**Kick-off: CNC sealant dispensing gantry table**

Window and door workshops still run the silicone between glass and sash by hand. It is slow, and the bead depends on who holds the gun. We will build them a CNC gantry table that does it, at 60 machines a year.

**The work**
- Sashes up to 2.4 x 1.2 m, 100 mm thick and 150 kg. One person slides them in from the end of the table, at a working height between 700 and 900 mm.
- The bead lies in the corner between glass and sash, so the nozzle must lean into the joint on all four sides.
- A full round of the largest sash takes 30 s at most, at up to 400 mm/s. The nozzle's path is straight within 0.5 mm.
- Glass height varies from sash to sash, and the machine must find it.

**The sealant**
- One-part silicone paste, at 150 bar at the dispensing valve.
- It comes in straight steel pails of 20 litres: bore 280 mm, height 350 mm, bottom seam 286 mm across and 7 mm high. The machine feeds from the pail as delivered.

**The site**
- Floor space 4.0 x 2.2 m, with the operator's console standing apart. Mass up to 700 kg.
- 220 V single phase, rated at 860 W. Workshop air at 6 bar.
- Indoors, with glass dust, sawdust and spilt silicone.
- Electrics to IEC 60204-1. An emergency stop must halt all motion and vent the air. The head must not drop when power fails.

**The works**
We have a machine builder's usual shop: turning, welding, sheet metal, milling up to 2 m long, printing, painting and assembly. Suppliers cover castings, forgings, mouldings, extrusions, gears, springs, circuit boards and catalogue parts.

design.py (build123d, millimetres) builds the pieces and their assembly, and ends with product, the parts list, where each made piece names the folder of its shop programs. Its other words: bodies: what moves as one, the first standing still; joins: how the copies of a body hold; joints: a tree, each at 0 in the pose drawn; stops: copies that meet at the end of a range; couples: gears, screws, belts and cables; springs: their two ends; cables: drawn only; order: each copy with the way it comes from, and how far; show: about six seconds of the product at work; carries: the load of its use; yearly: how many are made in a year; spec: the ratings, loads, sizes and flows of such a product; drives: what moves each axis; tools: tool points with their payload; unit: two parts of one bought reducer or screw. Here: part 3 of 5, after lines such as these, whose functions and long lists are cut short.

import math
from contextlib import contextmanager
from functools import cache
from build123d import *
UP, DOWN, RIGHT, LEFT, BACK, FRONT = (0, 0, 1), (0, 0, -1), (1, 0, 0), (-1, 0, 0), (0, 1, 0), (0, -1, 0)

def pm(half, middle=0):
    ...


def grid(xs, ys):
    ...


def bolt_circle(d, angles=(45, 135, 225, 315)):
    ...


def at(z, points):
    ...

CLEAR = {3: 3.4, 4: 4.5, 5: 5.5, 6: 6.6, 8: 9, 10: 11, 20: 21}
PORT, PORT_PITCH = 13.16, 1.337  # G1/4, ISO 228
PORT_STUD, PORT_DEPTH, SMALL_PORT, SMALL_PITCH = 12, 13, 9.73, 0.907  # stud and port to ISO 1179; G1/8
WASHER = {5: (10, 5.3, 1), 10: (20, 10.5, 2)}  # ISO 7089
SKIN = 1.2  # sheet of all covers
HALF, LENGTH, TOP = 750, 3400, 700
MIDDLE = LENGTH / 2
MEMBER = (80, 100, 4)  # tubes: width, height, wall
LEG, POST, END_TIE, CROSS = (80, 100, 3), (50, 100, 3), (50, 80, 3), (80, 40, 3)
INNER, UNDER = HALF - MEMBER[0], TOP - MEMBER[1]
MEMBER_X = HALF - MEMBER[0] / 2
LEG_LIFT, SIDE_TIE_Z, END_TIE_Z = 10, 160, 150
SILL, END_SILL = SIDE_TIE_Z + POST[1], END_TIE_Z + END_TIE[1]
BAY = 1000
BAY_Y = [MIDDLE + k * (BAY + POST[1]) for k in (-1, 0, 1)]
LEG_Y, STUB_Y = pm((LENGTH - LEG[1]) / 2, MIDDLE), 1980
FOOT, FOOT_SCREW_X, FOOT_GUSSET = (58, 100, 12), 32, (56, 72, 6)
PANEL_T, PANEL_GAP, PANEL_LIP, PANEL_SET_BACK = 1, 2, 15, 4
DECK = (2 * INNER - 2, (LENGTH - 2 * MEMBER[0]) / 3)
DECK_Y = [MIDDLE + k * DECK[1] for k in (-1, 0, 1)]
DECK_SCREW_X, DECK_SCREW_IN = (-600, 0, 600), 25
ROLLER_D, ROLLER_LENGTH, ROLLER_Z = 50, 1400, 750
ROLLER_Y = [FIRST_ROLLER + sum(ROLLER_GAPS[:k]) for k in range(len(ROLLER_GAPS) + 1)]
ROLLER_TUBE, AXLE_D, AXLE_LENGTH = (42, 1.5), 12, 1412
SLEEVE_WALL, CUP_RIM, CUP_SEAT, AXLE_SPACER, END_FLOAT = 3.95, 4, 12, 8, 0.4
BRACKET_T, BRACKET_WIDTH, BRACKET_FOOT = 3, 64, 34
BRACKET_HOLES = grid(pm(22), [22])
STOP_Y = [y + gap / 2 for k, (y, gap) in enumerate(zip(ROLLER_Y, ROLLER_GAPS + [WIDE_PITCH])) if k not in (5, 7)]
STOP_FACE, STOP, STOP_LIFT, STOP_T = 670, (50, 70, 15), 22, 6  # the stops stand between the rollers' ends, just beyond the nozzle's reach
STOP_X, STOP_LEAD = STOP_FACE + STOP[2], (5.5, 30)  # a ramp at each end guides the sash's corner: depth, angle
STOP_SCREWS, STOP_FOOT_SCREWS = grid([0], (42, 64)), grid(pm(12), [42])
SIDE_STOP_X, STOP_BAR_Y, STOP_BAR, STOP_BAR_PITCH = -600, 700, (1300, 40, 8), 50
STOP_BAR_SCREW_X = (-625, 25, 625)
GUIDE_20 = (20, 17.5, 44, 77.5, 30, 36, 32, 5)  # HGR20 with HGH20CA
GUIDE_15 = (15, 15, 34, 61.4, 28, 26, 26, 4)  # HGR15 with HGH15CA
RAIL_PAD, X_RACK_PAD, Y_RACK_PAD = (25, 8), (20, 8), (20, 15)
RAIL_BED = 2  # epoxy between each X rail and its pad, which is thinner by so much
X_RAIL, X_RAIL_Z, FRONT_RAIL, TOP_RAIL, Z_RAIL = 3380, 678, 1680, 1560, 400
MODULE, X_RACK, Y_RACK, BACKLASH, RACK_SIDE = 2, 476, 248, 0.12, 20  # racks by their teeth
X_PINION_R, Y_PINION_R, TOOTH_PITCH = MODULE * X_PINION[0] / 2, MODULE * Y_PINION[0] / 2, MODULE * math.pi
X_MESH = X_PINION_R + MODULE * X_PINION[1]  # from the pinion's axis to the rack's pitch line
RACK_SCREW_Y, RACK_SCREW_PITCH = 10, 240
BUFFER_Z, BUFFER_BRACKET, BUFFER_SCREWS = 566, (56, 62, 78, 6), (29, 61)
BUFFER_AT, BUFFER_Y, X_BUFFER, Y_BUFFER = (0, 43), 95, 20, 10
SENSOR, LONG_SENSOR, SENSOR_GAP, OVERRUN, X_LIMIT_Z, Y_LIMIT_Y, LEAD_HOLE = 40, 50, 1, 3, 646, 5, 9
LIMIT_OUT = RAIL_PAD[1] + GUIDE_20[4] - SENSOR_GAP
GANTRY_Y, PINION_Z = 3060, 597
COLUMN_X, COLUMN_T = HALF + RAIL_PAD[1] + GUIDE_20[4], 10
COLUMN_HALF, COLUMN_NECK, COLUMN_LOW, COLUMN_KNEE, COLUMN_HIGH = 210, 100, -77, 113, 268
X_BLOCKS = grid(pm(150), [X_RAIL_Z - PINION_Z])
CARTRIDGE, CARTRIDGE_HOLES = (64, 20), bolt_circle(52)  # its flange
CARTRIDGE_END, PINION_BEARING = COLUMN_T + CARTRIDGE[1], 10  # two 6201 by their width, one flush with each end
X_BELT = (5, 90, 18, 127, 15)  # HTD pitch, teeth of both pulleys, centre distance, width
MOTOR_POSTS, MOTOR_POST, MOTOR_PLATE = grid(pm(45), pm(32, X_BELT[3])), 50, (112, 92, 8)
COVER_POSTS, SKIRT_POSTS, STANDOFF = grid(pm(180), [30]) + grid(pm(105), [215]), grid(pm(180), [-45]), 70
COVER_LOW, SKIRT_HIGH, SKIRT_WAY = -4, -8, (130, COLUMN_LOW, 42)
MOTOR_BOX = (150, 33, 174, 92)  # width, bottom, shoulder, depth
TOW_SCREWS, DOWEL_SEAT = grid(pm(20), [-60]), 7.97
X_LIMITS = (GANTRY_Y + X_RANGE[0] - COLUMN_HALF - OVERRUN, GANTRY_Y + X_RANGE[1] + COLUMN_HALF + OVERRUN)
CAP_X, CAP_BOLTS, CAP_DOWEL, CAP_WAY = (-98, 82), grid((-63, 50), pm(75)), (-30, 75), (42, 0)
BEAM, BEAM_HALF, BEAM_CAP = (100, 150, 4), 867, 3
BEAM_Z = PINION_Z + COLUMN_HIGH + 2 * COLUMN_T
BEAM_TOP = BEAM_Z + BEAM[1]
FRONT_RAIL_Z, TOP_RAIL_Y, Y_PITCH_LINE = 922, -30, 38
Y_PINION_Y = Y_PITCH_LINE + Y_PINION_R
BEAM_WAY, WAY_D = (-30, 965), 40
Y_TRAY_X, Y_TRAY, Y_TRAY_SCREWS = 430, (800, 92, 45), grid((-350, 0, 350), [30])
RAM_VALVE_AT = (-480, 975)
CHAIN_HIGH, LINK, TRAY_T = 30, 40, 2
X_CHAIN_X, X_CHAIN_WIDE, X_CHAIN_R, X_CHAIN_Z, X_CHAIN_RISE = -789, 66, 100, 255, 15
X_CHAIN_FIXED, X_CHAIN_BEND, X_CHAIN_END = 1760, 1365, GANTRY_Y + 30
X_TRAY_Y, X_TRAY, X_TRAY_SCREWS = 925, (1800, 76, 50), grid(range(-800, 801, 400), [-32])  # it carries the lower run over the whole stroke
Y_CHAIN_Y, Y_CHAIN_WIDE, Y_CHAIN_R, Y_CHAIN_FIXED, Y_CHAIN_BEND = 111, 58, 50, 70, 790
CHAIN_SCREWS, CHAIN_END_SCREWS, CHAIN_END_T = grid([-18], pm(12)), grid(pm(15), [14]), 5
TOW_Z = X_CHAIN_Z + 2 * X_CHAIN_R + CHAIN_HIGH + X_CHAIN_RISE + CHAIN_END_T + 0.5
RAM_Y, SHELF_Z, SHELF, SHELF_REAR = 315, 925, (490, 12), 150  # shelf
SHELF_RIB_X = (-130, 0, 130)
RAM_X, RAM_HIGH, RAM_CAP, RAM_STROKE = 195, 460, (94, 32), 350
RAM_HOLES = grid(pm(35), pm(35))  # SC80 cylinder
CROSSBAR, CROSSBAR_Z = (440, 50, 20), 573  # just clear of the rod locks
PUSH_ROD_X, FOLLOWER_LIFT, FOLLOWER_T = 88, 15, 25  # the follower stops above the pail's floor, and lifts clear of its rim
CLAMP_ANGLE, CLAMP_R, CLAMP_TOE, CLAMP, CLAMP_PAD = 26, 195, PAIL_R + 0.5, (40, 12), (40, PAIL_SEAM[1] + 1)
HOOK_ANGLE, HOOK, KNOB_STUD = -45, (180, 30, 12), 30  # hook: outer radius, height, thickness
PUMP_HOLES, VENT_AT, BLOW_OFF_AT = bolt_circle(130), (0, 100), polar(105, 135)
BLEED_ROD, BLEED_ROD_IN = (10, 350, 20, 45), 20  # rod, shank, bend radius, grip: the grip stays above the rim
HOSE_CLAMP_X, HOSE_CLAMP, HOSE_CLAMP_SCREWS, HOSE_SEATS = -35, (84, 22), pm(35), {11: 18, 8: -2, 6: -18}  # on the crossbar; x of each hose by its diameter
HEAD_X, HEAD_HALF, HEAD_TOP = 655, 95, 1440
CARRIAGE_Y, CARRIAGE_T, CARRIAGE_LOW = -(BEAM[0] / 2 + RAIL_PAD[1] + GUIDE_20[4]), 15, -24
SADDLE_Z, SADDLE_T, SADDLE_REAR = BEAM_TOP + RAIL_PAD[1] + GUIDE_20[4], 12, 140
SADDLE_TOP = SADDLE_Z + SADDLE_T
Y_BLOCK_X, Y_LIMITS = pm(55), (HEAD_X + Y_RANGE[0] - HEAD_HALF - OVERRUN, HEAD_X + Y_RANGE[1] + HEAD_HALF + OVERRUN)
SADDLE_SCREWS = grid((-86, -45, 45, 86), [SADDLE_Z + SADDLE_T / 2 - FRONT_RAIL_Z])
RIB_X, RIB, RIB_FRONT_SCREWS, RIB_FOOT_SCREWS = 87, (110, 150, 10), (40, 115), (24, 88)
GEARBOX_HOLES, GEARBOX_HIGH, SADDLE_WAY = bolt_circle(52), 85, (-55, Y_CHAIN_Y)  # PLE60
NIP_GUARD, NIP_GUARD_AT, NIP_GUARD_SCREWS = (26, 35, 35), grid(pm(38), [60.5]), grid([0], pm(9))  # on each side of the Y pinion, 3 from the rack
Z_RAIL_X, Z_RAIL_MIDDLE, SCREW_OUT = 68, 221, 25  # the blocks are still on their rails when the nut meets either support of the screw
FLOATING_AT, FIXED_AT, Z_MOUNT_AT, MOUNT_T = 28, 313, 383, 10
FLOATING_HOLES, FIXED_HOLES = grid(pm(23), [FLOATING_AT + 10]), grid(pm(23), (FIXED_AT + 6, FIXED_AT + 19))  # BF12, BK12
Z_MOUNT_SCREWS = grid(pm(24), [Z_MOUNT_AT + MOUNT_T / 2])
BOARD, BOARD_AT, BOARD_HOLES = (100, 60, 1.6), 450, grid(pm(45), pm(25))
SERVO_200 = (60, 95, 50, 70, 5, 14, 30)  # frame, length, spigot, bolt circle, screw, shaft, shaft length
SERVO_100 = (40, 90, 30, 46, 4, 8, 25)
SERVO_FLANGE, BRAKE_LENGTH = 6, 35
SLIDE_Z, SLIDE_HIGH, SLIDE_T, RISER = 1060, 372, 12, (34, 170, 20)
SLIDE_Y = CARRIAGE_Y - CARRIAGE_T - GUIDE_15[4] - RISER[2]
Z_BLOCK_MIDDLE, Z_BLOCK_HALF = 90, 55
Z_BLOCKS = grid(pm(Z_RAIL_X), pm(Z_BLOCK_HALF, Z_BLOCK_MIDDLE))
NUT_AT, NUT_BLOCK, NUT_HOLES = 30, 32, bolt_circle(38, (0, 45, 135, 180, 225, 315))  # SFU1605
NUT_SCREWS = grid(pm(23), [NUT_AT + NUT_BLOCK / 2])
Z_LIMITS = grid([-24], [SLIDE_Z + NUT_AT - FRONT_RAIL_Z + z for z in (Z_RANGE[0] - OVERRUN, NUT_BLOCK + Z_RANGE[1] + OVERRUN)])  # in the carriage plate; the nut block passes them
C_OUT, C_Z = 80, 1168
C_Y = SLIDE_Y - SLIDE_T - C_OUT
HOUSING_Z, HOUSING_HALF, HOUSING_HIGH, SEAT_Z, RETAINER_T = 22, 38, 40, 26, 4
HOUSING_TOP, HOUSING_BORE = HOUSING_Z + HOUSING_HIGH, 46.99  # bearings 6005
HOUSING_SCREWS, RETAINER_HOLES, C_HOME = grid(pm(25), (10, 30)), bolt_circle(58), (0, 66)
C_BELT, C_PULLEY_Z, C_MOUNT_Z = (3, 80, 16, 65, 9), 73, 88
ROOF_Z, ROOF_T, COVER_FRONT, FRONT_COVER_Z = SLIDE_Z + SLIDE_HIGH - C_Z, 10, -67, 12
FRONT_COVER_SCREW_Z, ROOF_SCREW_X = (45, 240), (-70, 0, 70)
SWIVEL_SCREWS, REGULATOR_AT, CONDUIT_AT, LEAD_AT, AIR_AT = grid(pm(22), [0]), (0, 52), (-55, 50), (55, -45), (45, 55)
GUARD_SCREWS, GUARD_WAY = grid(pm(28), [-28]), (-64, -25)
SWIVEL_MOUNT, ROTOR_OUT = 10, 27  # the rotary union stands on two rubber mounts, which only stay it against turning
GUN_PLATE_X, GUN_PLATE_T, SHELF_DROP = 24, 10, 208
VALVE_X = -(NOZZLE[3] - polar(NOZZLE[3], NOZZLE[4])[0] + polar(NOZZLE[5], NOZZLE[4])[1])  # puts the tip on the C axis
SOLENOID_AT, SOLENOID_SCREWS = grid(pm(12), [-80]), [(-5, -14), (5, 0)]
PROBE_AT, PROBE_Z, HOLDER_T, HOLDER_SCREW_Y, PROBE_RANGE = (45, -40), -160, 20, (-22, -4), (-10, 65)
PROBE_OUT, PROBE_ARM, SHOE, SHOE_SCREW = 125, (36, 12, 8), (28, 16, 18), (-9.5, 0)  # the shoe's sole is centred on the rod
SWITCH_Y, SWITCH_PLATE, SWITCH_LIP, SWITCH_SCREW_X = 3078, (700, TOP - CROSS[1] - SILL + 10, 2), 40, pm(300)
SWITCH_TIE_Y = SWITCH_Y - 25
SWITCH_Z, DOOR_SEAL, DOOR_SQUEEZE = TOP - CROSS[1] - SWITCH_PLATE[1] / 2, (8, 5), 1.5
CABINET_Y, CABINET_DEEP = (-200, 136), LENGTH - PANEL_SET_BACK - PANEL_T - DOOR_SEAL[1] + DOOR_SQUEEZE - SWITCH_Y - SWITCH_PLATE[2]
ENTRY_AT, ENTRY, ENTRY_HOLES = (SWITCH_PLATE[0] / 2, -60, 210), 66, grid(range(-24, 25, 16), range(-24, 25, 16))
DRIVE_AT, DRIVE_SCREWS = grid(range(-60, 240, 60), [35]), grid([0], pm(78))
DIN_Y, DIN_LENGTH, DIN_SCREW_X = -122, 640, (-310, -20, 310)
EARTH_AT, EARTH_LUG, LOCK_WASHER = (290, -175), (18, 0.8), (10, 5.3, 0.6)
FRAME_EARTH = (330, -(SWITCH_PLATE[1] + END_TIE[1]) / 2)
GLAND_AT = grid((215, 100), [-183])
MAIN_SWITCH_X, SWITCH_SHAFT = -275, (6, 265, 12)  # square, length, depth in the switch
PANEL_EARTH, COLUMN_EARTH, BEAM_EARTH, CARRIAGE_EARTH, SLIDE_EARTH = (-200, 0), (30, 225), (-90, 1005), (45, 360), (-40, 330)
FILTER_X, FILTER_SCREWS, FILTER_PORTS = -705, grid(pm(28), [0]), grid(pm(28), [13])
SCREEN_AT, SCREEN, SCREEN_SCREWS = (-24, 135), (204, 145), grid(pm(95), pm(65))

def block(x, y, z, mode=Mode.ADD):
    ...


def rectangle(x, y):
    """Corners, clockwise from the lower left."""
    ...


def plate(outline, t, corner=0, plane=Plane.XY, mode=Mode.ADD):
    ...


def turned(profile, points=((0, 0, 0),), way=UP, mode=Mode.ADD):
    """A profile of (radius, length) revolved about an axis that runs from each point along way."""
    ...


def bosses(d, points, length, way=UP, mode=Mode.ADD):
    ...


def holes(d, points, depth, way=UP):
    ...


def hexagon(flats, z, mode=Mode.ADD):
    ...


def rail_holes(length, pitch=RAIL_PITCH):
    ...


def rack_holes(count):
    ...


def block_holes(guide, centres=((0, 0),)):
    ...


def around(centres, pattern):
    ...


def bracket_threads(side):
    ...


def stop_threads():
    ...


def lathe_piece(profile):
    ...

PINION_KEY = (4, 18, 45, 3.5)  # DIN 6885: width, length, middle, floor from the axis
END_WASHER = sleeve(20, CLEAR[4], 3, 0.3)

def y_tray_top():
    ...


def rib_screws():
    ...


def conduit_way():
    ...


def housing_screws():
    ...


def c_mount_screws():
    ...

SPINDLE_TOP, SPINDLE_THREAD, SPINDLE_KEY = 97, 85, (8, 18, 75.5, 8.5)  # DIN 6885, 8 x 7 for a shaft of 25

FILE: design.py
@cache
def make_lip_seal(high, lips):
    """For the needle of 4 in a pocket of 8. The lips face the pressure and are drawn at their free size, 17.5% over the gap; their groove is left out"""
    return lathe_piece([(2.1, 0), (3.9, 0), (4.15, lips), (3.9, high), (2.1, high), (1.8, lips)])


@cache
def make_elbow():
    with BuildPart() as part:
        bosses(PORT, [(0, 0, 0)], PORT_STUD)
        hexagon(17, (-12, 0))
        block(pm(8), pm(8), (-29, -12))
        bosses(14, [(0, 0, -21)], 30, LEFT)
        holes(6, [(0, 0, PORT_STUD)], PORT_STUD + 24, DOWN)
        holes(5, [(0, 0, -21)], 30, LEFT)
    return part.part


@cache
def make_air_fitting():
    return lathe_piece([(1, -3.5), (2.5, -3.5), (2.5, 0), (5, 0), (5, 14), (4, 14), (4, 17), (1, 17)])


@cache
def make_solenoid_valve():
    with BuildPart() as part:
        block(pm(9), (-40, 15), (0, 27))
        block(pm(8.5), (15, 52), (2, 25))  # coil
        block(pm(7), (28, 46), (25, 35))  # plug
        bosses(10, at(27, grid([0], (-30, 8))), 9)
        holes(CLEAR[3], at(0, SOLENOID_SCREWS), 27)
    return part.part


@cache
def make_probe_cylinder():
    with BuildPart() as part:
        turned([(2.03, -15), (6, -15), (6, 0), (7.5, 0), (7.5, 18), (6, 18), (6, 104), (7.5, 104), (7.5, 120), (0, 120), (0, 95), (5, 95), (5, 10), (2.03, 10)])
        bosses(8, [(-6, 0, 9), (-6, 0, 112)], 10, LEFT)
    return part.part


@cache
def make_probe_rod():
    return lathe_piece([(0, -PROBE_OUT), (2, -PROBE_OUT), (2, 20), (4.97, 20), (4.97, 30), (0, 30)])


@cache
def make_edge_sensor():
    with BuildPart() as part:
        plate(rectangle(pm(6), pm(11)), -32, 2)
        bosses(8, [(0, 0, -32)], 2, DOWN)
        holes(3, at(0, grid([0], pm(7))), 8, DOWN)
    return part.part


# Bought electrics

@cache
def make_servo_drive():
    with BuildPart() as part:
        block(pm(20), pm(85), (0, 4))
        block(pm(20), pm(70), (4, 130))
        for y in (-45, 0, 45):  # motor, encoder and command sockets
            block(pm(8), pm(16, y), (130, 140))
        for z in range(16, 120, 12):  # fins
            block((12, 20), pm(70), (z, z + 8), Mode.SUBTRACT)
        holes(CLEAR[4], at(0, DRIVE_SCREWS), 4)
    return part.part


@cache
def make_din_rail():  # EN 60715, 35 x 7.5
    side = [(13.5, 0), (13.5, 6.5), (17.5, 6.5), (17.5, 7.5), (12.5, 7.5), (12.5, 1)]
    with BuildPart() as part:
        plate(side + [(-y, z) for y, z in reversed(side)], DIN_LENGTH, plane=Plane.YZ.offset(-DIN_LENGTH / 2))
        holes(CLEAR[4], at(0, grid(DIN_SCREW_X, [0])), 1)
    return part.part


@cache
def make_module(wide, high, deep):
    """Switchgear that clips onto the top-hat rail, with a row of terminals above and below."""
    with BuildPart() as part:
        block(pm(wide / 2), pm(high / 2), (4, deep - 16))
        block(pm(wide / 2), pm(high / 2 - 16), (4, deep))
        block(pm(wide / 2), pm(17.5), (6.5, 7.5), Mode.SUBTRACT)
        plate([(-19, 4), (19, 4), (17, 6), (17, 7), (-17, 7), (-17, 6)], wide, plane=Plane.YZ.offset(-wide / 2), mode=Mode.SUBTRACT)
        for y in ((-17.5, -16.5), (-21.5, -19.5)):  # the latch
            block(pm(wide / 2), y, (6.5 if y[0] > -18 else 4, 24), Mode.SUBTRACT)
        count = int(wide // 12)
        holes(5.5, at(deep - 16, grid([12 * (k - (count - 1) / 2) for k in range(count)], pm(high / 2 - 8))), 4, DOWN)
    return part.part


@cache
def make_isolator(*size):
    side, _, depth = SWITCH_SHAFT
    with BuildPart() as part:
        add(make_module(*size))
        block(pm(side / 2), pm(side / 2), (size[2] - depth, size[2]), Mode.SUBTRACT)
    return part.part


@cache
def make_switch_shaft():
    side, length, _ = SWITCH_SHAFT
    with BuildPart() as part:
        block(pm(side / 2), pm(side / 2), (0, length))
    return part.part


@cache
def make_main_switch_handle():
    with BuildPart() as part:
        plate(rectangle(pm(24), pm(24)), 6, 5)
        turned([(0, -10), (11, -10), (11, 0), (19, 0), (19, 14), (0, 14)])
        plate(rectangle(pm(6), pm(20)), 22, 3, Plane.XY.offset(8))
        block(pm(3.3), pm(3.3), (-10, 18), Mode.SUBTRACT)
    return part.part


@cache
def make_earth_lug():
    reach, t = EARTH_LUG
    with BuildPart() as part:
        bosses(10, [(0, 0, 0)], t)
        block((-reach, 0), pm(2.5), (0, t))
        bosses(5, [(-reach, 0, 2.8)], 10, RIGHT)  # crimp barrel
        holes(5.3, [(0, 0, 0)], t)
    return part.part


@cache
def make_screen():
    with BuildPart() as part:
        plate(rectangle(pm(SCREEN[0] / 2), pm(SCREEN[1] / 2)), 9, 5)
        block(pm(78), pm(46, 3), (8, 9), Mode.SUBTRACT)
        block(pm(87), pm(59), (-28, 0))
        holes(4, at(0, SCREEN_SCREWS), 7.5)
    return part.part


@cache
def make_push_button():
    return lathe_piece([(0, -32), (6.5, -32), (6.5, -14), (8, -14), (8, 0), (11, 0), (11, 5), (8, 7), (8, 10), (0, 11)])


@cache
def make_stop_button():
    return lathe_piece([(0, -32), (6.5, -32), (6.5, -14), (8, -14), (8, 0), (11, 0), (11, 6), (7, 6), (7, 13), (14, 13), (14, 19), (9, 23), (0, 24)])


# Assembly, in the order of the work: where each copy lies, what it moves with, and how it comes in

PLACES, BODIES, JOINS, STEPS, SCREWS = {}, {"frame": []}, [], [[]], {}
FLIP, HALF_TURN = Rot(0, 180, 0), Rot(0, 0, 180)
SIDES = {"right": Rot(0, 0, 0), "left": HALF_TURN}
TABLE, GANTRY = Pos(0, MIDDLE, 0), Pos(0, GANTRY_Y, 0)


def facing(origin, out, along=None):
    """A place whose z points out; its y points up unless the way of x is given."""
    return Plane(origin, x_dir=along or Vector(UP).cross(Vector(out)), z_dir=out).location


def toward(place, way=UP):
    return [round(v, 4) for v in (place * Pos(way)).position - place.position]


def copy(piece, place, body):
    PLACES.setdefault(piece, []).append(place)
    name = f"{piece}-{len(PLACES[piece])}"
    BODIES.setdefault(body, []).append(name)
    return name


def step(names, way, travel):
    """way: a direction, a path of several moves, or the word for what is formed in place."""
    way_in = {"in_place": way} if isinstance(way, str) else {"path": way} if isinstance(way[0], list) else {"from": list(way), "travel": travel} if STEPS[-1] else {}
    STEPS[-1].append({"put": names, **way_in})
    return names


def put(piece, place, body, way=UP, travel=150, **joins):
    """One copy in a step of its own; weld=[...], press=[...] and so on name what it is joined to."""
    name, = step([copy(piece, place, body)], way, travel)
    JOINS.extend([name, other, kind] for kind, others in joins.items() for other in others)
    return name


def put_all(parts, way=UP, travel=150):
    return step([copy(*part) for part in parts], way, travel)


def screws(kind, m, length, place, points, body, way=UP, path=None):
    """Screws whose heads bear at these points of a place and look along way. On the gantry and the rollers they go in with thread locker."""
    piece = f"{kind} screw M{m}x{length}"
    SCREWS[piece] = {"bought": f"{ {'Cap': 'ISO4762', 'Button': 'ISO7380', 'Set': 'ISO4026'}[kind]} M{m}x{length}"}
    return put_all([(piece, place * Plane(point, z_dir=way).location, body) for point in points], path or toward(place, way), length + 12)


def rivet_nuts(m, host, place, points, body, way=UP):
    """Rivet nuts, each set in the nearest copy of the host."""
    spots = [place * Plane(point, z_dir=way).location for point in points]
    for name, spot in zip(put_all([(f"Rivet nut M{m}", spot, body) for spot in spots], toward(place, way), 30), spots):
        distances = [(other.position - spot.position).length for other in PLACES[host]]
        JOINS.append([name, f"{host}-{distances.index(min(distances)) + 1}", "crimp"])  # upset behind the wall


def washered(m, length, place, points, body, way=UP):
    """Cap screws, each on its washer."""
    put_all([(f"Washer M{m}", place * Plane(point, z_dir=way).location, body) for point in points], toward(place, way), 20)
    screws("Cap", m, length, place, [tuple(Vector(point) + Vector(way) * WASHER[m][2]) for point in points], body, way)


def fit_earth(place, body, length=None):
    """A ring lug on bare metal, under a screw of that length or on a stud."""
    lug = LOCK_WASHER[2]
    for piece, z in (("Lock washer", 0), ("Earth lug", lug)):
        put(piece, place * Pos(0, 0, z), body, toward(place), 20)
    if length:
        screws("Button", 5, length, place, [(0, 0, lug + EARTH_LUG[1])], body)
    else:
        put("Earth nut", place * Pos(0, 0, lug + EARTH_LUG[1]), body, toward(place), 20)


@contextmanager
def bench(name, way=UP, travel=300, path=None):
    """What is put together aside, and then comes in as one: straight, or along a path."""
    STEPS.append([])
    yield
    steps = STEPS.pop()
    way_in = {} if not STEPS[-1] else {"path": path} if path else {"from": list(way), "travel": travel}
    STEPS[-1] += [{"group": name, "steps": steps}, {"put": ["@" + name], **way_in}]


def bearing(size, place, outer_body, inner_body, way, seat):
    outer, inner = put_all([(f"Bearing {size} outer", place, outer_body), (f"Bearing {size} inner", place, inner_body)], way, 60)
    JOINS.append([outer, seat, "press"])
    return inner


def side_panel_places():
    return [TABLE * turn * facing((HALF - PANEL_SET_BACK, y - MIDDLE, (SILL + UNDER) / 2), LEFT) for turn in SIDES.values() for y in BAY_Y]


def weld_frame():
    """MAG welded in a jig. The frame is too long for the mill: its pads are tapped in line afterwards, and the rails are bedded in epoxy"""
    members, legs, ties, posts = {}, {}, {}, {}
    members["right"] = put("Right member", TABLE * Pos(MEMBER_X, 0, TOP - MEMBER[1] / 2), "frame")
    ends = [put(piece, TABLE * turn * Pos(0, MIDDLE - MEMBER[0] / 2, TOP - MEMBER[1] / 2), "frame", weld=[members["right"]]) for piece, turn in zip(("Far end member", "End member"), SIDES.values())]
    members["left"] = put("Left member", TABLE * HALF_TURN * Pos(MEMBER_X, 0, TOP - MEMBER[1] / 2), "frame", weld=ends)
    edge = DECK[1] * 1.5 - 2 * DECK_SCREW_IN
    for piece, ys in (("Deck bearer", (*pm(edge, MIDDLE), *pm(DECK[1] / 2, MIDDLE))), ("Cross member", (STOP_BAR_Y, SWITCH_TIE_Y))):
        for y in ys:
            put(piece, Pos(0, y, TOP - CROSS[1] / 2), "frame", weld=members.values())
    for side, turn in SIDES.items():
        half, out, tie_x = TABLE * turn, toward(turn, RIGHT), HALF - POST[0] / 2
        legs[side] = [put("Leg", half * Pos(MEMBER_X, y - MIDDLE, 0), "frame", out, weld=[members[side]]) for y in LEG_Y]
        ties[side] = put(f"{side.capitalize()} tie", half * Pos(tie_x, 0, SILL - POST[1] / 2), "frame", out, weld=legs[side])
        posts[side] = [put("Post", half * Pos(tie_x, y, SILL), "frame", out, weld=[ties[side], members[side]]) for y in pm((BAY + POST[1]) / 2)]
        stub = Pos(0, STUB_Y, 0) * turn
        stub_leg = put("Stub leg", stub * Pos(tie_x, 0, LEG_LIFT), "frame", out, weld=[ties[side]])
        for leg, foot in zip(legs[side] + [stub_leg], foot_places(turn)):
            sole = put("Foot plate", foot, "frame", out, weld=[leg])
            for y in pm(FOOT[1] / 2 - 9, FOOT_GUSSET[2] / 2):
                put("Foot gusset", foot * facing((0, y, FOOT[2]), FRONT), "frame", out, weld=[leg, sole])
        put("X rail pad", half * facing((HALF, 0, X_RAIL_Z), RIGHT), "frame", out, weld=[members[side]])
        put("X rack pad", half * facing((HALF, 0, PINION_Z + X_MESH + RACK_SCREW_Y), RIGHT), "frame", out, weld=[members[side]])
    for turn, pair in zip(SIDES.values(), zip(legs["right"], reversed(legs["left"]))):
        put("End tie", TABLE * turn * Pos(0, END_TIE[0] / 2 - MIDDLE, END_SILL - END_TIE[1] / 2), "frame", DOWN, 250, weld=pair)
    put("Cross tie", Pos(0, SWITCH_TIE_Y, SILL - 10 - END_TIE[1] / 2), "frame", DOWN, 250, weld=ties.values())
    put("Cross tie", Pos(0, STUB_Y, SILL - 10 - END_TIE[1] / 2), "frame", DOWN, 250, weld=ties.values())
    uprights = [[legs[side][0], *posts[side], legs[side][1]] for side in SIDES]
    for place, pair in zip(side_panel_places(), [pair for row in uprights for pair in zip(row[1:], row)]):
        for turn, post in zip(SIDES.values(), pair):
            put("Panel lug", place * turn * Pos(-BAY / 2, 0, PANEL_T), "frame", toward(place, DOWN), weld=[post])


def foot_places(turn):
    return [centre * turn * Pos(HALF, y, LEG_LIFT) for centre, y in ((TABLE, LEG_Y[0] - MIDDLE), (TABLE, LEG_Y[1] - MIDDLE), (Pos(0, STUB_Y, 0), 0))]


SWITCH_FACE = facing((0, SWITCH_Y + SWITCH_PLATE[2], SWITCH_Z), BACK)
ENTRY_PLACE, FILTER_PLACE = SWITCH_FACE * Plane(ENTRY_AT, x_dir=DOWN, z_dir=RIGHT).location, facing((FILTER_X, LENGTH, TOP - MEMBER[1] / 2), BACK)

FRAME_STUD = SWITCH_FACE * Pos(*FRAME_EARTH, -SWITCH_PLATE[2])
X_SWITCHES = [(-1, y) for y in X_LIMITS] + [(1, X_LIMITS[1])]  # each column has its own at the far end, to square the gantry
MODULES = {"Isolator and breaker": (36, 84, 76), "Mains filter": (40, 90, 70), "Contactor": (48, 80, 92), "Safety relay": (72, 100, 118), "Power supply": (40, 92, 106), "PLC": (150, 92, 82),
           "Terminal row": (144, 60, 52)}
MODULE_X = [("Isolator and breaker", MAIN_SWITCH_X), ("Mains filter", -230), ("Contactor", -182), ("Contactor", -131), ("Safety relay", -68), ("Power supply", -8), ("PLC", 92), ("Terminal row", 243)]


def fit_limit(wall, body):
    put("Limit switch", wall * Pos(0, 0, LIMIT_OUT) * FLIP, body, toward(wall))
    put("Switch nut", wall, body, toward(wall))


def fit_electrics():
    face, t = SWITCH_FACE, SWITCH_PLATE[2]
    for side, host in ((-1, "Cross tie"), (1, "Cross member")):
        rivet_nuts(5, host, face, [(x, side * SWITCH_PLATE[1] / 2, SWITCH_TIE_Y - SWITCH_Y - t) for x in SWITCH_SCREW_X], "frame", (0, -side, 0))
    with bench("switch cabinet", path=[[0, -400, 0], [0, 0, 520]]):
        back = put("Switch plate", face * Pos(0, 0, -t), "frame")
        floor = Pos(0, SWITCH_Y + t, SWITCH_Z + CABINET_Y[0])
        trough = put("Cabinet trough", floor, "frame", BACK, weld=[back])  # TIG
        put("Cabinet roof", floor * Pos(0, 0, CABINET_Y[1] - CABINET_Y[0] - SKIN), "frame", weld=[back, trough])
        put("Entry plate", ENTRY_PLACE, "frame", LEFT, 30, snap=[trough])
        rivet_nuts(4, "Switch plate", face, at(0, around(DRIVE_AT, DRIVE_SCREWS) + grid(DIN_SCREW_X, [DIN_Y])), "frame")
        rail = put("Top-hat rail", face * Pos(0, DIN_Y, 0), "frame", BACK)
        screws("Button", 4, 10, face, at(1, grid(DIN_SCREW_X, [DIN_Y])), "frame")
        for piece, x in MODULE_X:
            put(piece, face * Pos(x, DIN_Y, 0), "frame", BACK, snap=[rail])
        put_all([("Servo drive", face * Pos(p), "frame") for p in DRIVE_AT], BACK)
        screws("Button", 4, 12, face, at(4, around(DRIVE_AT, DRIVE_SCREWS)), "frame")
        earth = face * Pos(EARTH_AT)
        put("Earth stud", earth * Pos(0, 0, -t) * FLIP, "frame", FRONT)
        fit_earth(earth, "frame")
        put_all([("Cable gland", face * Pos(x, y, -t) * FLIP, "frame") for x, y in GLAND_AT], FRONT)
        put_all([("Gland nut", face * Pos(p), "frame") for p in GLAND_AT], BACK)
    for side in (-1, 1):
        screws("Button", 5, 16, face, [(x, side * (SWITCH_PLATE[1] / 2 - t), SWITCH_TIE_Y - SWITCH_Y - t) for x in SWITCH_SCREW_X], "frame", (0, -side, 0))
    rivet_nuts(5, "Cross tie", FRAME_STUD, [(0, 0, 0)], "frame")
    fit_earth(FRAME_STUD, "frame", 16)
    rivet_nuts(4, "Far end member", FILTER_PLACE, at(0, FILTER_SCREWS), "frame")
    put("Air filter", FILTER_PLACE, "frame", BACK)
    screws("Button", 4, 12, FILTER_PLACE, at(2, FILTER_SCREWS), "frame")
    put("Switch shaft", face * Pos(MAIN_SWITCH_X, DIN_Y, MODULES["Isolator and breaker"][2] - SWITCH_SHAFT[2]), "frame", BACK, 300)
    for side, y in X_SWITCHES:
        put("Lead grommet", facing((side * INNER, y, X_LIMIT_Z), (-side, 0, 0)), "frame", (-side, 0, 0), snap=["Right member-1" if side > 0 else "Left member-1"])
        fit_limit(facing((side * HALF, y, X_LIMIT_Z), (side, 0, 0)), "frame")


def fit_roller_bed():
    rivet_nuts(5, "Cross member", Pos(0, STOP_BAR_Y, TOP), at(0, grid(STOP_BAR_SCREW_X, [0])), "frame")
    for side, points in (("right", bracket_threads(1) + stop_threads()), ("left", bracket_threads(-1))):
        rivet_nuts(6, f"{side.capitalize()} member", TABLE * SIDES[side] * Pos(MEMBER_X, 0, TOP), at(0, points), "frame")
    for piece, y in zip(("Front deck sheet", "Deck sheet", "Deck sheet"), DECK_Y):
        points = grid(DECK_SCREW_X, pm(DECK[1] / 2 - DECK_SCREW_IN))
        rivet_nuts(5, "Deck bearer", Pos(0, y, TOP), at(0, points), "frame")
        put(piece, Pos(0, y, TOP), "frame")
        screws("Button", 5, 16, Pos(0, y, TOP), at(SKIN, points), "frame")
    bar = Pos(0, STOP_BAR_Y, TOP + SKIN)
    put("Stop bar", bar, "frame")
    screws("Button", 5, 25, bar, at(STOP_BAR[2], grid(STOP_BAR_SCREW_X, [0])), "frame")
    for k, y in enumerate(ROLLER_Y, 1):
        body, axis = f"roller {k}", facing((0, y, ROLLER_Z), RIGHT)
        brackets = [Pos(0, y, TOP) * turn * facing((AXLE_LENGTH / 2, 0, 0), RIGHT) for turn in SIDES.values()]
        with bench(body):
            tube = put("Roller tube", axis * Pos(0, 0, CUP_RIM - ROLLER_LENGTH / 2), body)
            put("Roller sleeve", axis * Pos(0, 0, CUP_RIM - ROLLER_LENGTH / 2), body, RIGHT, ROLLER_LENGTH, glue=[tube])
            put("Roller axle", axis * Pos(0, 0, -AXLE_LENGTH / 2), "frame", RIGHT, AXLE_LENGTH)
            for bracket in brackets:
                out, end = toward(bracket), bracket * Pos(0, ROLLER_Z - TOP, 0) * FLIP
                cup = put("Bearing cup", end * Pos(0, 0, (AXLE_LENGTH - ROLLER_LENGTH) / 2), body, out, glue=[tube])  # epoxy fills the play of the raw bore
                bearing(6201, end * Pos(0, 0, AXLE_SPACER), body, "frame", out, cup)
                put("Axle spacer", end, "frame", out)
                put("Roller bracket", bracket, "frame", out)
                screws("Button", 6, 12, bracket, [(0, ROLLER_Z - TOP, BRACKET_T)], "frame")
        for bracket in brackets:
            screws("Cap", 6, 16, bracket, [(x, BRACKET_T, z) for x, z in BRACKET_HOLES], "frame", BACK)
    for y in STOP_Y:
        stop = facing((STOP_X, y, TOP), RIGHT)
        put("Stop bracket", stop, "frame")
        screws("Cap", 6, 20, stop, [(x, STOP_T, z) for x, z in STOP_FOOT_SCREWS], "frame", BACK)
        put("Work stop", stop * FLIP, "frame")
        screws("Button", 5, 20, stop, at(STOP_T, STOP_SCREWS), "frame")
    stop = bar * facing((SIDE_STOP_X, 0, STOP_BAR[2]), RIGHT)
    put("Side stop", stop, "frame")
    screws("Cap", 6, 12, stop, [(0, STOP_T, k * STOP_BAR_PITCH) for k in (1, 2)], "frame", BACK)


def fit_guide(rail, block, guide, length, place, spots, fixed, moving):
    put(rail, place, fixed, toward(place))
    screws("Cap", guide[7], 16, place, at(9, rail_holes(length)), fixed)
    for x in sorted(spots):
        put(block, place * Pos(x, 0, 0), moving, toward(place, RIGHT), length / 2 - x + 150)


def fit_rack(piece, count, place, body):
    put(piece, place, body, toward(place))
    screws("Cap", 5, 20, place, at(RACK_SIDE - 7, rack_holes(count)), body)


def fit_buffer(piece, place, body, host, side=FLIP):
    rivet_nuts(6, host, place, [(0, 0, z) for z in BUFFER_SCREWS], body, BACK)
    put("Buffer bracket", place, body, toward(place, BACK))
    screws("Cap", 6, 20, place, [(0, BUFFER_BRACKET[3], z) for z in BUFFER_SCREWS], body, BACK)
    seat = place * Pos(BUFFER_AT) * side
    put(piece, seat, body, toward(seat), 10)


def mesh_turn(along, radius):
    """How a pinion stands at a distance along its rack from the middle of a gap."""
    return Rot(0, 0, 90 + math.degrees(along / radius))


def fit_end_washer(place, body):
    put("End washer", place, body, toward(place))
    screws("Cap", 4, 12, place, [(0, 0, END_WASHER[-1][1])], body)


def servo_screws(servo, place, body):
    screws("Cap", servo[4], 14, place, at(SERVO_FLANGE, bolt_circle(servo[3])), body)


def column_place(side):
    return GANTRY * SIDES[side] * facing((COLUMN_X, 0, PINION_Z), RIGHT)


def column_stud(side):
    return column_place(side) * Pos(*COLUMN_EARTH, COLUMN_T)


def x_motor_place(side):
    return column_place(side) * Pos(0, X_BELT[3], COLUMN_T + MOTOR_POST + MOTOR_PLATE[2]) * Rot(0, 0, 90)


def fit_column(side):
    turn, column, pinion, rotor = SIDES[side], column_place(side), f"{side} X pinion", f"{side} X rotor"
    out, along = toward(column), (GANTRY_Y - MIDDLE) * toward(turn, BACK)[1]
    # The bed is cast against the waxed rail while a jig holds that straight and parallel to the other.
    put("Rail bed", TABLE * turn * facing((HALF + RAIL_PAD[1] - RAIL_BED, 0, X_RAIL_Z), RIGHT), "frame", "poured", glue=[f"X rail pad-{list(SIDES).index(side) + 1}"])
    fit_guide("X rail", "X block", GUIDE_20, X_RAIL, TABLE * turn * facing((HALF + RAIL_PAD[1], 0, X_RAIL_Z), RIGHT), [along + x for x, _ in X_BLOCKS], "frame", "gantry")
    fit_rack("X rack", X_RACK, TABLE * turn * facing((HALF + X_RACK_PAD[1], 0, PINION_Z + X_MESH), RIGHT), "frame")
    shaft = column * mesh_turn(along, X_PINION_R)
    with bench(f"{side} column", out):
        wall = put("Column plate", column, "gantry")
        cap = put("Column cap", GANTRY * turn * Pos(COLUMN_X, 0, PINION_Z + COLUMN_HIGH), "gantry", weld=[wall])
        put("Column rib", GANTRY * turn * facing((COLUMN_X, COLUMN_T / 2, PINION_Z + COLUMN_HIGH), FRONT, LEFT), "gantry", toward(column, DOWN), weld=[wall, cap])
        with bench(f"{side} cartridge", out):
            cartridge = put("Bearing cartridge", column, "gantry")
            rings = [bearing(6201, column, "gantry", pinion, toward(column, DOWN), cartridge)]
            put("Pinion spacer", column * Pos(0, 0, PINION_BEARING), pinion, out)
            rings.append(bearing(6201, column * Pos(0, 0, CARTRIDGE_END - PINION_BEARING), "gantry", pinion, out, cartridge))
        washered(5, 30, column, at(CARTRIDGE_END, CARTRIDGE_HOLES), "gantry")
        fit_earth(column_stud(side), "gantry", 10)
        put("Pinion shaft", shaft, pinion, toward(column, DOWN), press=rings)
        put("Pinion key", shaft * Pos(PINION_KEY[3], 0, PINION_KEY[2]), pinion, toward(shaft, RIGHT), 8)
        put("X pulley", shaft * Pos(0, 0, CARTRIDGE_END), pinion, out)
        fit_end_washer(shaft * Pos(0, 0, 59), pinion)
        if side == "left":
            with bench("tow bracket", DOWN):
                end = facing((X_CHAIN_X, GANTRY_Y, TOW_Z), UP, BACK)
                put("Tow bracket", column * Pos(0, 0, -BRACKET_T), "gantry")
                put("Chain end", end, "gantry", DOWN)
                screws("Button", 4, 8, end, at(BRACKET_T, CHAIN_END_SCREWS), "gantry")
            screws("Cap", 6, 10, column, at(-BRACKET_T, TOW_SCREWS), "gantry", DOWN)
    screws("Cap", 5, 16, column, at(COLUMN_T, block_holes(GUIDE_20, X_BLOCKS)), "gantry")
    put_all([("Motor post", column * Pos(x, y, COLUMN_T), "gantry") for x, y in MOTOR_POSTS], out)
    motor = x_motor_place(side)
    with bench(f"{side} X motor", out):
        put_all([("X servo", motor, "gantry"), ("X servo shaft", motor, rotor)])
        put("X motor plate", column * Pos(0, X_BELT[3], COLUMN_T + MOTOR_POST), "gantry", toward(column, DOWN))
        servo_screws(SERVO_200, motor, "gantry")
        put("X motor pulley", motor, rotor, toward(column, DOWN))
        fit_end_washer(motor * Pos(0, 0, -30.5) * FLIP, rotor)
    put("X belt", column * Pos(0, 0, 50) * Rot(0, 0, 90), "gantry", "wound")  # an endless toothed belt, slipped over both pulleys and drawn smooth
    screws("Cap", 6, 65, column, at(COLUMN_T + MOTOR_POST + MOTOR_PLATE[2], MOTOR_POSTS), "gantry")
    put_all([("Cover standoff", column * Pos(x, y, COLUMN_T), "gantry") for x, y in COVER_POSTS + SKIRT_POSTS], out)


def fit_column_covers(side):
    column = column_place(side)
    face = column * Pos(0, 0, COLUMN_T + STANDOFF + SKIN) * FLIP
    with bench(f"{side} column cover", toward(column)):
        cover = put("Column cover", face, "gantry")
        put("Motor box", face * Pos(0, 0, -MOTOR_BOX[3]), "gantry", toward(column), weld=[cover])  # TIG
    with bench(f"{side} skirt", toward(column)):
        skirt = put("Column skirt", face, "gantry")
        put("Skirt grommet" if side == "left" else "Skirt plug", face * Plane(SKIRT_WAY, z_dir=FRONT).location, "gantry", DOWN, snap=[skirt])
    screws("Button", 4, 8, face, at(0, COVER_POSTS + SKIRT_POSTS), "gantry", DOWN)


RAM = GANTRY * Pos(0, RAM_Y, SHELF_Z)
CLAMPS = [RAM * Rot(0, 0, angle) * Pos(CLAMP_R, 0, 0) for angle in (CLAMP_ANGLE, 180 - CLAMP_ANGLE)]
RAM_VALVES = GANTRY * facing((RAM_VALVE_AT[0], BEAM[0] / 2, RAM_VALVE_AT[1]), BACK)
HOSE_CLAMP_PLACE = RAM * facing((HOSE_CLAMP_X, -CROSSBAR[1] / 2, CROSSBAR_Z + CROSSBAR[2] / 2), FRONT)
BEAM_STUD = GANTRY * facing((BEAM_EARTH[0], BEAM[0] / 2, BEAM_EARTH[1]), BACK)


def fit_beam():
    front, top = GANTRY * facing((0, -BEAM[0] / 2, FRONT_RAIL_Z), FRONT), GANTRY * Pos(0, TOP_RAIL_Y, BEAM_TOP)
    feet = [GANTRY * turn * Pos(COLUMN_X, 0, BEAM_Z - COLUMN_T) for turn in SIDES.values()]
    with bench("beam"):
        beam = put("Beam", GANTRY * Pos(0, 0, BEAM_Z), "gantry")
        for turn, foot in zip(SIDES.values(), feet):
            put("Beam cap", GANTRY * turn * facing((BEAM_HALF, 0, BEAM_Z), RIGHT), "gantry", toward(turn, RIGHT), weld=[beam])
            put("Beam foot", foot, "gantry", DOWN, weld=[beam])
        put("Front rail pad", front, "gantry", FRONT, weld=[beam])
        put("Top rail pad", top, "gantry", weld=[beam])
        put("Y rack pad", GANTRY * Pos(0, Y_PITCH_LINE - RACK_SCREW_Y, BEAM_TOP), "gantry", weld=[beam])
        shelf = put("Ram shelf", RAM * Pos(0, 0, -SHELF[1]), "gantry", BACK, weld=[beam])
        for x in SHELF_RIB_X:
            put("Shelf rib", GANTRY * facing((x + SHELF[1] / 2, BEAM[0] / 2, SHELF_Z - SHELF[1]), LEFT, BACK), "gantry", DOWN, weld=[beam, shelf])
        for place in CLAMPS:
            put("Clamp pad", place, "gantry", weld=[shelf])
        for angle in (HOOK_ANGLE, 180 - HOOK_ANGLE):
            put("Pail hook", RAM * Rot(0, 0, angle) * facing((0, HOOK[2] / 2, 0), FRONT), "gantry", weld=[shelf])  # along its sides only
    rivet_nuts(5, "Beam", BEAM_STUD, [(0, 0, 0)], "gantry")
    fit_earth(BEAM_STUD, "gantry", 16)
    put("Beam grommet", GANTRY * facing((BEAM_WAY[0], BEAM[0] / 2, BEAM_WAY[1]), BACK), "gantry", BACK, snap=[beam])
    # Only the left column is dowelled; the right one takes up the welded frame's width in its cap's slots.
    put("Dowel", feet[1] * Pos(*CAP_DOWEL, -COLUMN_T), "gantry", DOWN, 40, press=["Column cap-2"])
    for k, foot in enumerate(feet, 1):
        washered(10, 20, foot, at(-COLUMN_T, CAP_BOLTS), "gantry", DOWN)
        put("Column bush", foot * Pos(CAP_WAY) * FLIP, "gantry", [[0, 0, -35], toward(foot, (250, 0, 0))], press=[f"Beam foot-{k}"])
    fit_guide("Front rail", "Front block", GUIDE_20, FRONT_RAIL, front * Pos(0, 0, RAIL_PAD[1]), [HEAD_X + x for x in Y_BLOCK_X], "gantry", "carriage")
    fit_guide("Top rail", "Top block", GUIDE_20, TOP_RAIL, top * Pos(0, 0, RAIL_PAD[1]), [HEAD_X + x for x in Y_BLOCK_X], "gantry", "carriage")
    fit_rack("Y rack", Y_RACK, GANTRY * Pos(0, Y_PITCH_LINE, BEAM_TOP + Y_RACK_PAD[1]) * HALF_TURN, "gantry")
    for turn in SIDES.values():
        fit_buffer("Y buffer", GANTRY * turn * facing((COLUMN_X, 0, BEAM_TOP), RIGHT), "gantry", "Beam")
    for x in Y_LIMITS:
        fit_limit(GANTRY * Pos(x, Y_LIMIT_Y, BEAM_TOP), "gantry")


def fit_chains():
    for axis, body, host, tray, holes_at, chain in (
            ("X", "frame", "Left tie", facing((-HALF, X_TRAY_Y, X_CHAIN_Z - TRAY_T), UP, BACK), X_TRAY_SCREWS, facing((X_CHAIN_X, X_CHAIN_FIXED, X_CHAIN_Z), UP, FRONT)),
            ("Y", "gantry", "Beam", GANTRY * Pos(Y_TRAY_X, BEAM[0] / 2, y_tray_top() - TRAY_T), Y_TRAY_SCREWS, GANTRY * Pos(Y_CHAIN_FIXED, Y_CHAIN_Y, y_tray_top()))):
        rivet_nuts(5, host, tray, [(x, 0, z + TRAY_T) for x, z in holes_at], body, BACK)
        put(f"{axis} chain tray", tray, body, toward(tray, BACK) if axis == "X" else [[0, 30, 0], [900, 0, 0]])
        screws("Button", 5, 16, tray, [(x, TRAY_T, z + TRAY_T) for x, z in holes_at], body, BACK)
        rivet_nuts(4, f"{axis} chain tray", chain, at(0, CHAIN_SCREWS), body)
        put(f"{axis} cable chain", chain, body, LEFT if axis == "X" else RIGHT, 900)
        screws("Button", 4, 12, chain, at(3, CHAIN_SCREWS), body)


def fit_ram():
    rivet_nuts(5, "Beam", RAM_VALVES, at(0, grid(pm(75), [0])), "gantry")
    put("Ram valves", RAM_VALVES, "gantry", BACK)
    screws("Button", 5, 16, RAM_VALVES, at(3, grid(pm(75), [0])), "gantry")
    for x in pm(RAM_X):
        foot = RAM * Pos(x, 0, 0)
        put_all([("Ram barrel", foot, "gantry"), ("Ram rod", foot, "ram")])
        screws("Cap", 10, 25, foot, at(-SHELF[1], RAM_HOLES), "gantry", DOWN)
    top = RAM * Pos(0, 0, FOLLOWER_LIFT + FOLLOWER_T)
    with bench("pump", UP, 650):
        put("Follower", top * Pos(0, 0, -FOLLOWER_T), "ram")
        put("Wiper ring", top * Pos(0, 0, -FOLLOWER_T / 2), "ram", "opened")
        put("Bleed rod", top * Pos(*VENT_AT, -BLEED_ROD_IN), "ram")
        put("Blow-off valve", top * Pos(BLOW_OFF_AT), "ram")
        put("Pump", top, "ram")
        screws("Cap", 8, 25, top, at(12, PUMP_HOLES), "ram")
        put_all([("Stud", top * Pos(x, 0, 16), "ram") for x in pm(PUSH_ROD_X)])
        put_all([("Push rod", top * Pos(x, 0, 0), "ram") for x in pm(PUSH_ROD_X)], UP, 250)
        put("Crossbar", RAM * Pos(0, 0, CROSSBAR_Z), "ram")
        screws("Cap", 10, 35, RAM, at(CROSSBAR_Z + CROSSBAR[2], grid(pm(PUSH_ROD_X), [0])), "ram")
        put("Hose clamp", HOSE_CLAMP_PLACE, "ram", FRONT)
        screws("Cap", 5, 30, HOSE_CLAMP_PLACE, at(HOSE_CLAMP[1], grid(HOSE_CLAMP_SCREWS, [0])), "ram")
    put_all([("Rod nut", RAM * Pos(x, 0, CROSSBAR_Z + CROSSBAR[2]), "ram") for x in pm(RAM_X)])
    for piece, z in (("Pail clamp", CLAMP_PAD[1]), ("Star knob", CLAMP_PAD[1] + CLAMP[1])):
        put_all([(piece, place * Pos(0, 0, z), "gantry") for place in CLAMPS])


HEAD = GANTRY * Pos(HEAD_X, 0, 0)
CARRIAGE, SADDLE = HEAD * facing((0, CARRIAGE_Y, FRONT_RAIL_Z), FRONT), HEAD * Pos(0, 0, SADDLE_Z)
GEARBOX = HEAD * Pos(0, Y_PINION_Y, SADDLE_TOP)
Y_MOTOR = GEARBOX * Pos(0, 0, GEARBOX_HIGH)
SCREW = HEAD * Pos(0, CARRIAGE_Y - CARRIAGE_T - SCREW_OUT, FRONT_RAIL_Z)
Z_MOTOR = SCREW * Pos(0, 0, Z_MOUNT_AT + MOUNT_T) * Rot(0, 0, 90)
BOARD_PLACE, CONDUIT_PLACE = CARRIAGE * Pos(0, BOARD_AT, 0) * FLIP, SADDLE * conduit_way().location * FLIP
SLIDE, GUN = HEAD * facing((0, SLIDE_Y, SLIDE_Z), FRONT), HEAD * Pos(0, C_Y, C_Z)
C_MOTOR, ROOF = GUN * Pos(C_BELT[3], 0, C_MOUNT_Z + MOUNT_T), GUN * Pos(0, 0, ROOF_Z + ROOF_T)
GUN_PLATE, VALVE, PROBE = GUN * facing((GUN_PLATE_X, 0, 0), RIGHT), GUN * Pos(VALVE_X, 0, -SHELF_DROP), GUN * Pos(*PROBE_AT, PROBE_Z)
CARRIAGE_STUD, SLIDE_STUD, SWIVEL = CARRIAGE * Pos(CARRIAGE_EARTH) * FLIP * Rot(0, 0, 90), SLIDE * Pos(*SLIDE_EARTH, SLIDE_T), ROOF * Pos(0, 0, SWIVEL_MOUNT)


def fit_carriage():
    body, sunk = "carriage", CARRIAGE_T - 5
    output = GEARBOX * HALF_TURN * mesh_turn(-HEAD_X, Y_PINION_R)
    with bench("carriage"):
        put("Saddle", SADDLE, body)
        put_all([("Nip guard", SADDLE * Pos(x, y, -NIP_GUARD[2]), body) for x, y in NIP_GUARD_AT], DOWN)
        screws("Cap", 4, 25, SADDLE, at(SADDLE_T, around(NIP_GUARD_AT, NIP_GUARD_SCREWS)), body)
        put("Chain end", SADDLE * Pos(0, Y_CHAIN_Y, 0), body, DOWN)
        screws("Cap", 4, 16, SADDLE * Pos(0, Y_CHAIN_Y, 0), at(SADDLE_T, CHAIN_END_SCREWS), body)
        put_all([("Carriage rib", HEAD * facing((x - RIB[2] / 2, CARRIAGE_Y, SADDLE_TOP), RIGHT), body) for x in pm(RIB_X)])
        screws("Cap", 5, 16, SADDLE, at(5.5, grid(pm(RIB_X), [CARRIAGE_Y + y for y in RIB_FOOT_SCREWS])), body, DOWN)
        put_all([("Gearbox", GEARBOX, body), ("Gearbox input", Y_MOTOR, "Y rotor"), ("Gearbox output", output, "Y pinion")])
        screws("Cap", 5, 16, GEARBOX, at(5.5 - SADDLE_T, GEARBOX_HOLES), body, DOWN)
        put("Y pinion", output * Pos(0, 0, -34), "Y pinion", DOWN)
        fit_end_washer(output * Pos(0, 0, -34) * FLIP, "Y pinion")
        put_all([("Y servo", Y_MOTOR, body), ("Y servo shaft", Y_MOTOR, "Y rotor")])
        servo_screws(SERVO_200, Y_MOTOR, body)
        screws("Set", 5, 6, Y_MOTOR, [(-13, 0, -16)], "Y rotor", LEFT)
        with bench("carriage plate", FRONT):
            put("Carriage plate", CARRIAGE, body)
            fit_earth(CARRIAGE_STUD, body, 12)
            put_all([("Proximity switch", CARRIAGE * Pos(x, y, CARRIAGE_T + SCREW_OUT - 20 - SENSOR_GAP) * FLIP, body) for x, y in Z_LIMITS], FRONT)
            put_all([("Switch nut", CARRIAGE * Pos(p) * FLIP, body) for p in Z_LIMITS], BACK)
        screws("Cap", 5, 20, CARRIAGE, at(sunk, SADDLE_SCREWS + rib_screws()), body)
    screws("Cap", 5, 18, SADDLE, at(SADDLE_T, block_holes(GUIDE_20, grid(Y_BLOCK_X, [TOP_RAIL_Y]))), body)
    screws("Cap", 5, 16, CARRIAGE, at(sunk, block_holes(GUIDE_20, grid(Y_BLOCK_X, [0]))), body)
    middle = SLIDE_Z + Z_BLOCK_MIDDLE - FRONT_RAIL_Z - Z_RAIL_MIDDLE
    for x in pm(Z_RAIL_X):
        fit_guide("Z rail", "Z block", GUIDE_15, Z_RAIL, CARRIAGE * Pos(x, Z_RAIL_MIDDLE, CARRIAGE_T) * Rot(0, 0, 90), pm(Z_BLOCK_HALF, middle), body, "slide")
    floating, fixed, nut = (SCREW * Pos(0, 0, z) for z in (FLOATING_AT, FIXED_AT, SLIDE_Z + NUT_AT + NUT_BLOCK - FRONT_RAIL_Z))
    with bench("ball screw", FRONT):
        screw, _ = put_all([("Ball screw", floating, "Z screw"), ("Ball nut", nut, "slide")])
        put("Nut block", nut * Pos(0, 0, -NUT_BLOCK), "slide", DOWN, 200)
        screws("Cap", 5, 20, nut, at(10, NUT_HOLES), "slide")
        put_all([("Fixed support", fixed, body), ("Fixed race", fixed, "Z screw")])
        put("Screw lock nut", fixed * Pos(0, 0, 26), "Z screw")
        _, race = put_all([("Floating support", floating, body), ("Floating race", floating * Pos(0, 0, 8.5), "Z screw")], DOWN)
        JOINS.append([race, screw, "press"])
        put("Coupling", fixed * Pos(0, 0, 37) * Rot(0, 0, -90), "Z screw")
    screws("Cap", 6, 45, CARRIAGE, at(CARRIAGE_T + 32.5, FLOATING_HOLES + FIXED_HOLES), body)
    put("Z motor mount", SCREW * Pos(0, 0, Z_MOUNT_AT), body, FRONT)
    screws("Cap", 5, 25, CARRIAGE, at(0, Z_MOUNT_SCREWS), body, DOWN)
    put_all([("Z servo", Z_MOTOR, body), ("Z servo shaft", Z_MOTOR * HALF_TURN, "Z screw")], UP, 200)
    servo_screws(SERVO_100, Z_MOTOR, body)
    screws("Set", 4, 8, fixed, [(0, -13, 43), (0, -11.5, 61)], "Z screw", FRONT)
    put_all([("Board standoff", BOARD_PLACE * Pos(p), body) for p in BOARD_HOLES], BACK)
    put("Junction board", BOARD_PLACE * Pos(0, 0, 10), body, BACK)
    screws("Cap", 3, 6, BOARD_PLACE, at(10 + BOARD[2], BOARD_HOLES), body)


def fit_slide():
    body = "slide"
    put_all([("Riser", SLIDE * Pos(x, Z_BLOCK_MIDDLE, -RISER[2]), body) for x in pm(Z_RAIL_X)], FRONT)
    with bench("slide", FRONT):
        housing = put("Spindle housing", GUN * Pos(0, 0, HOUSING_Z), body)
        rings = [bearing(6005, GUN * Pos(0, 0, SEAT_Z), body, "gun", UP, housing)]
        put_all([("Inner spacer", GUN * Pos(0, 0, SEAT_Z + 12), "gun"), ("Outer spacer", GUN * Pos(0, 0, SEAT_Z + 12), body)])
        rings.append(bearing(6005, GUN * Pos(0, 0, SEAT_Z + 24), body, "gun", UP, housing))
        put("Bearing retainer", GUN * Pos(0, 0, HOUSING_TOP), body)
        screws("Cap", 4, 12, GUN, at(HOUSING_TOP + RETAINER_T, RETAINER_HOLES), body)
        put("Spindle", GUN, "gun", DOWN, press=rings)
        put("Spindle key", GUN * Pos(SPINDLE_KEY[3], 0, SPINDLE_KEY[2]), "gun", RIGHT, 5)
        put("C pulley", GUN * Pos(0, 0, HOUSING_TOP), "gun")
        put("Spindle lock nut", GUN * Pos(0, 0, HOUSING_TOP + 25), "gun")
        put("Proximity switch", GUN * Pos(*C_HOME, SENSOR_GAP), body, DOWN)
        put("Switch nut", GUN * Pos(*C_HOME, HOUSING_Z) * FLIP, body, DOWN)
        put("Slide plate", SLIDE, body, BACK)
        fit_earth(SLIDE_STUD, body, 12)
        screws("Cap", 6, 25, SLIDE, at(0, housing_screws()), body, DOWN)
        with bench("C motor", FRONT):
            put_all([("C servo", C_MOTOR, body), ("C servo shaft", C_MOTOR, "C rotor")])
            put("C motor pulley", C_MOTOR, "C rotor", DOWN)
            screws("Set", 3, 5, C_MOTOR, [(8.5, 0, -7)], "C rotor", RIGHT)
            put("C motor mount", C_MOTOR * Pos(0, 0, -MOUNT_T), body, DOWN)
            servo_screws(SERVO_100, C_MOTOR, body)
        put("C belt", GUN * Pos(0, 0, C_PULLEY_Z + 7), body, "wound")  # an endless toothed belt, slipped over both pulleys and drawn smooth
        screws("Cap", 5, 20, SLIDE, at(0, c_mount_screws()), body, DOWN)
    screws("Cap", 4, 30, SLIDE, at(SLIDE_T - 7, block_holes(GUIDE_15, Z_BLOCKS)), body)
    screws("Cap", 5, 16, SLIDE, at(SLIDE_T - 5.5, NUT_SCREWS), body)
    with bench("belt guard", FRONT):
        guard = put("Belt guard", GUN * Pos(0, 0, HOUSING_Z - SKIN), body)
        put("Hose grommet", GUN * Pos(*GUARD_WAY, HOUSING_Z), body, snap=[guard])
    screws("Button", 4, 8, GUN, at(HOUSING_Z - SKIN, GUARD_SCREWS), body, DOWN)
    put("Riser pipe", GUN * Pos(0, 0, SPINDLE_TOP), "gun", UP, 200)
    roof = put("Head roof", ROOF * Pos(0, 0, -ROOF_T), body)
    for piece, point in (("Conduit bush", CONDUIT_AT), ("Roof bush", LEAD_AT), ("Roof bush", AIR_AT)):
        put(piece, ROOF * Pos(point), body, press=[roof])
    screws("Cap", 5, 20, ROOF, at(0, grid(ROOF_SCREW_X, [C_OUT + SLIDE_T / 2])), body)
    # The union rides on its pipe and follows any run-out.
    put_all([("Rubber mount", ROOF * Pos(p), body) for p in SWIVEL_SCREWS])
    put_all([("Swivel", SWIVEL, body), ("Swivel rotor", SWIVEL, "gun")])
    screws("Cap", 4, 8, SWIVEL, at(4, SWIVEL_SCREWS), body)
    regulator = ROOF * Pos(REGULATOR_AT)
    put_all([("Regulator", regulator, body), ("Regulator bonnet", regulator * Pos(0, 0, 92), body), ("Regulator knob", regulator * Pos(0, 0, 140), body)])
    screws("Cap", 4, 12, ROOF, at(4, around([REGULATOR_AT], SWIVEL_SCREWS)), body)
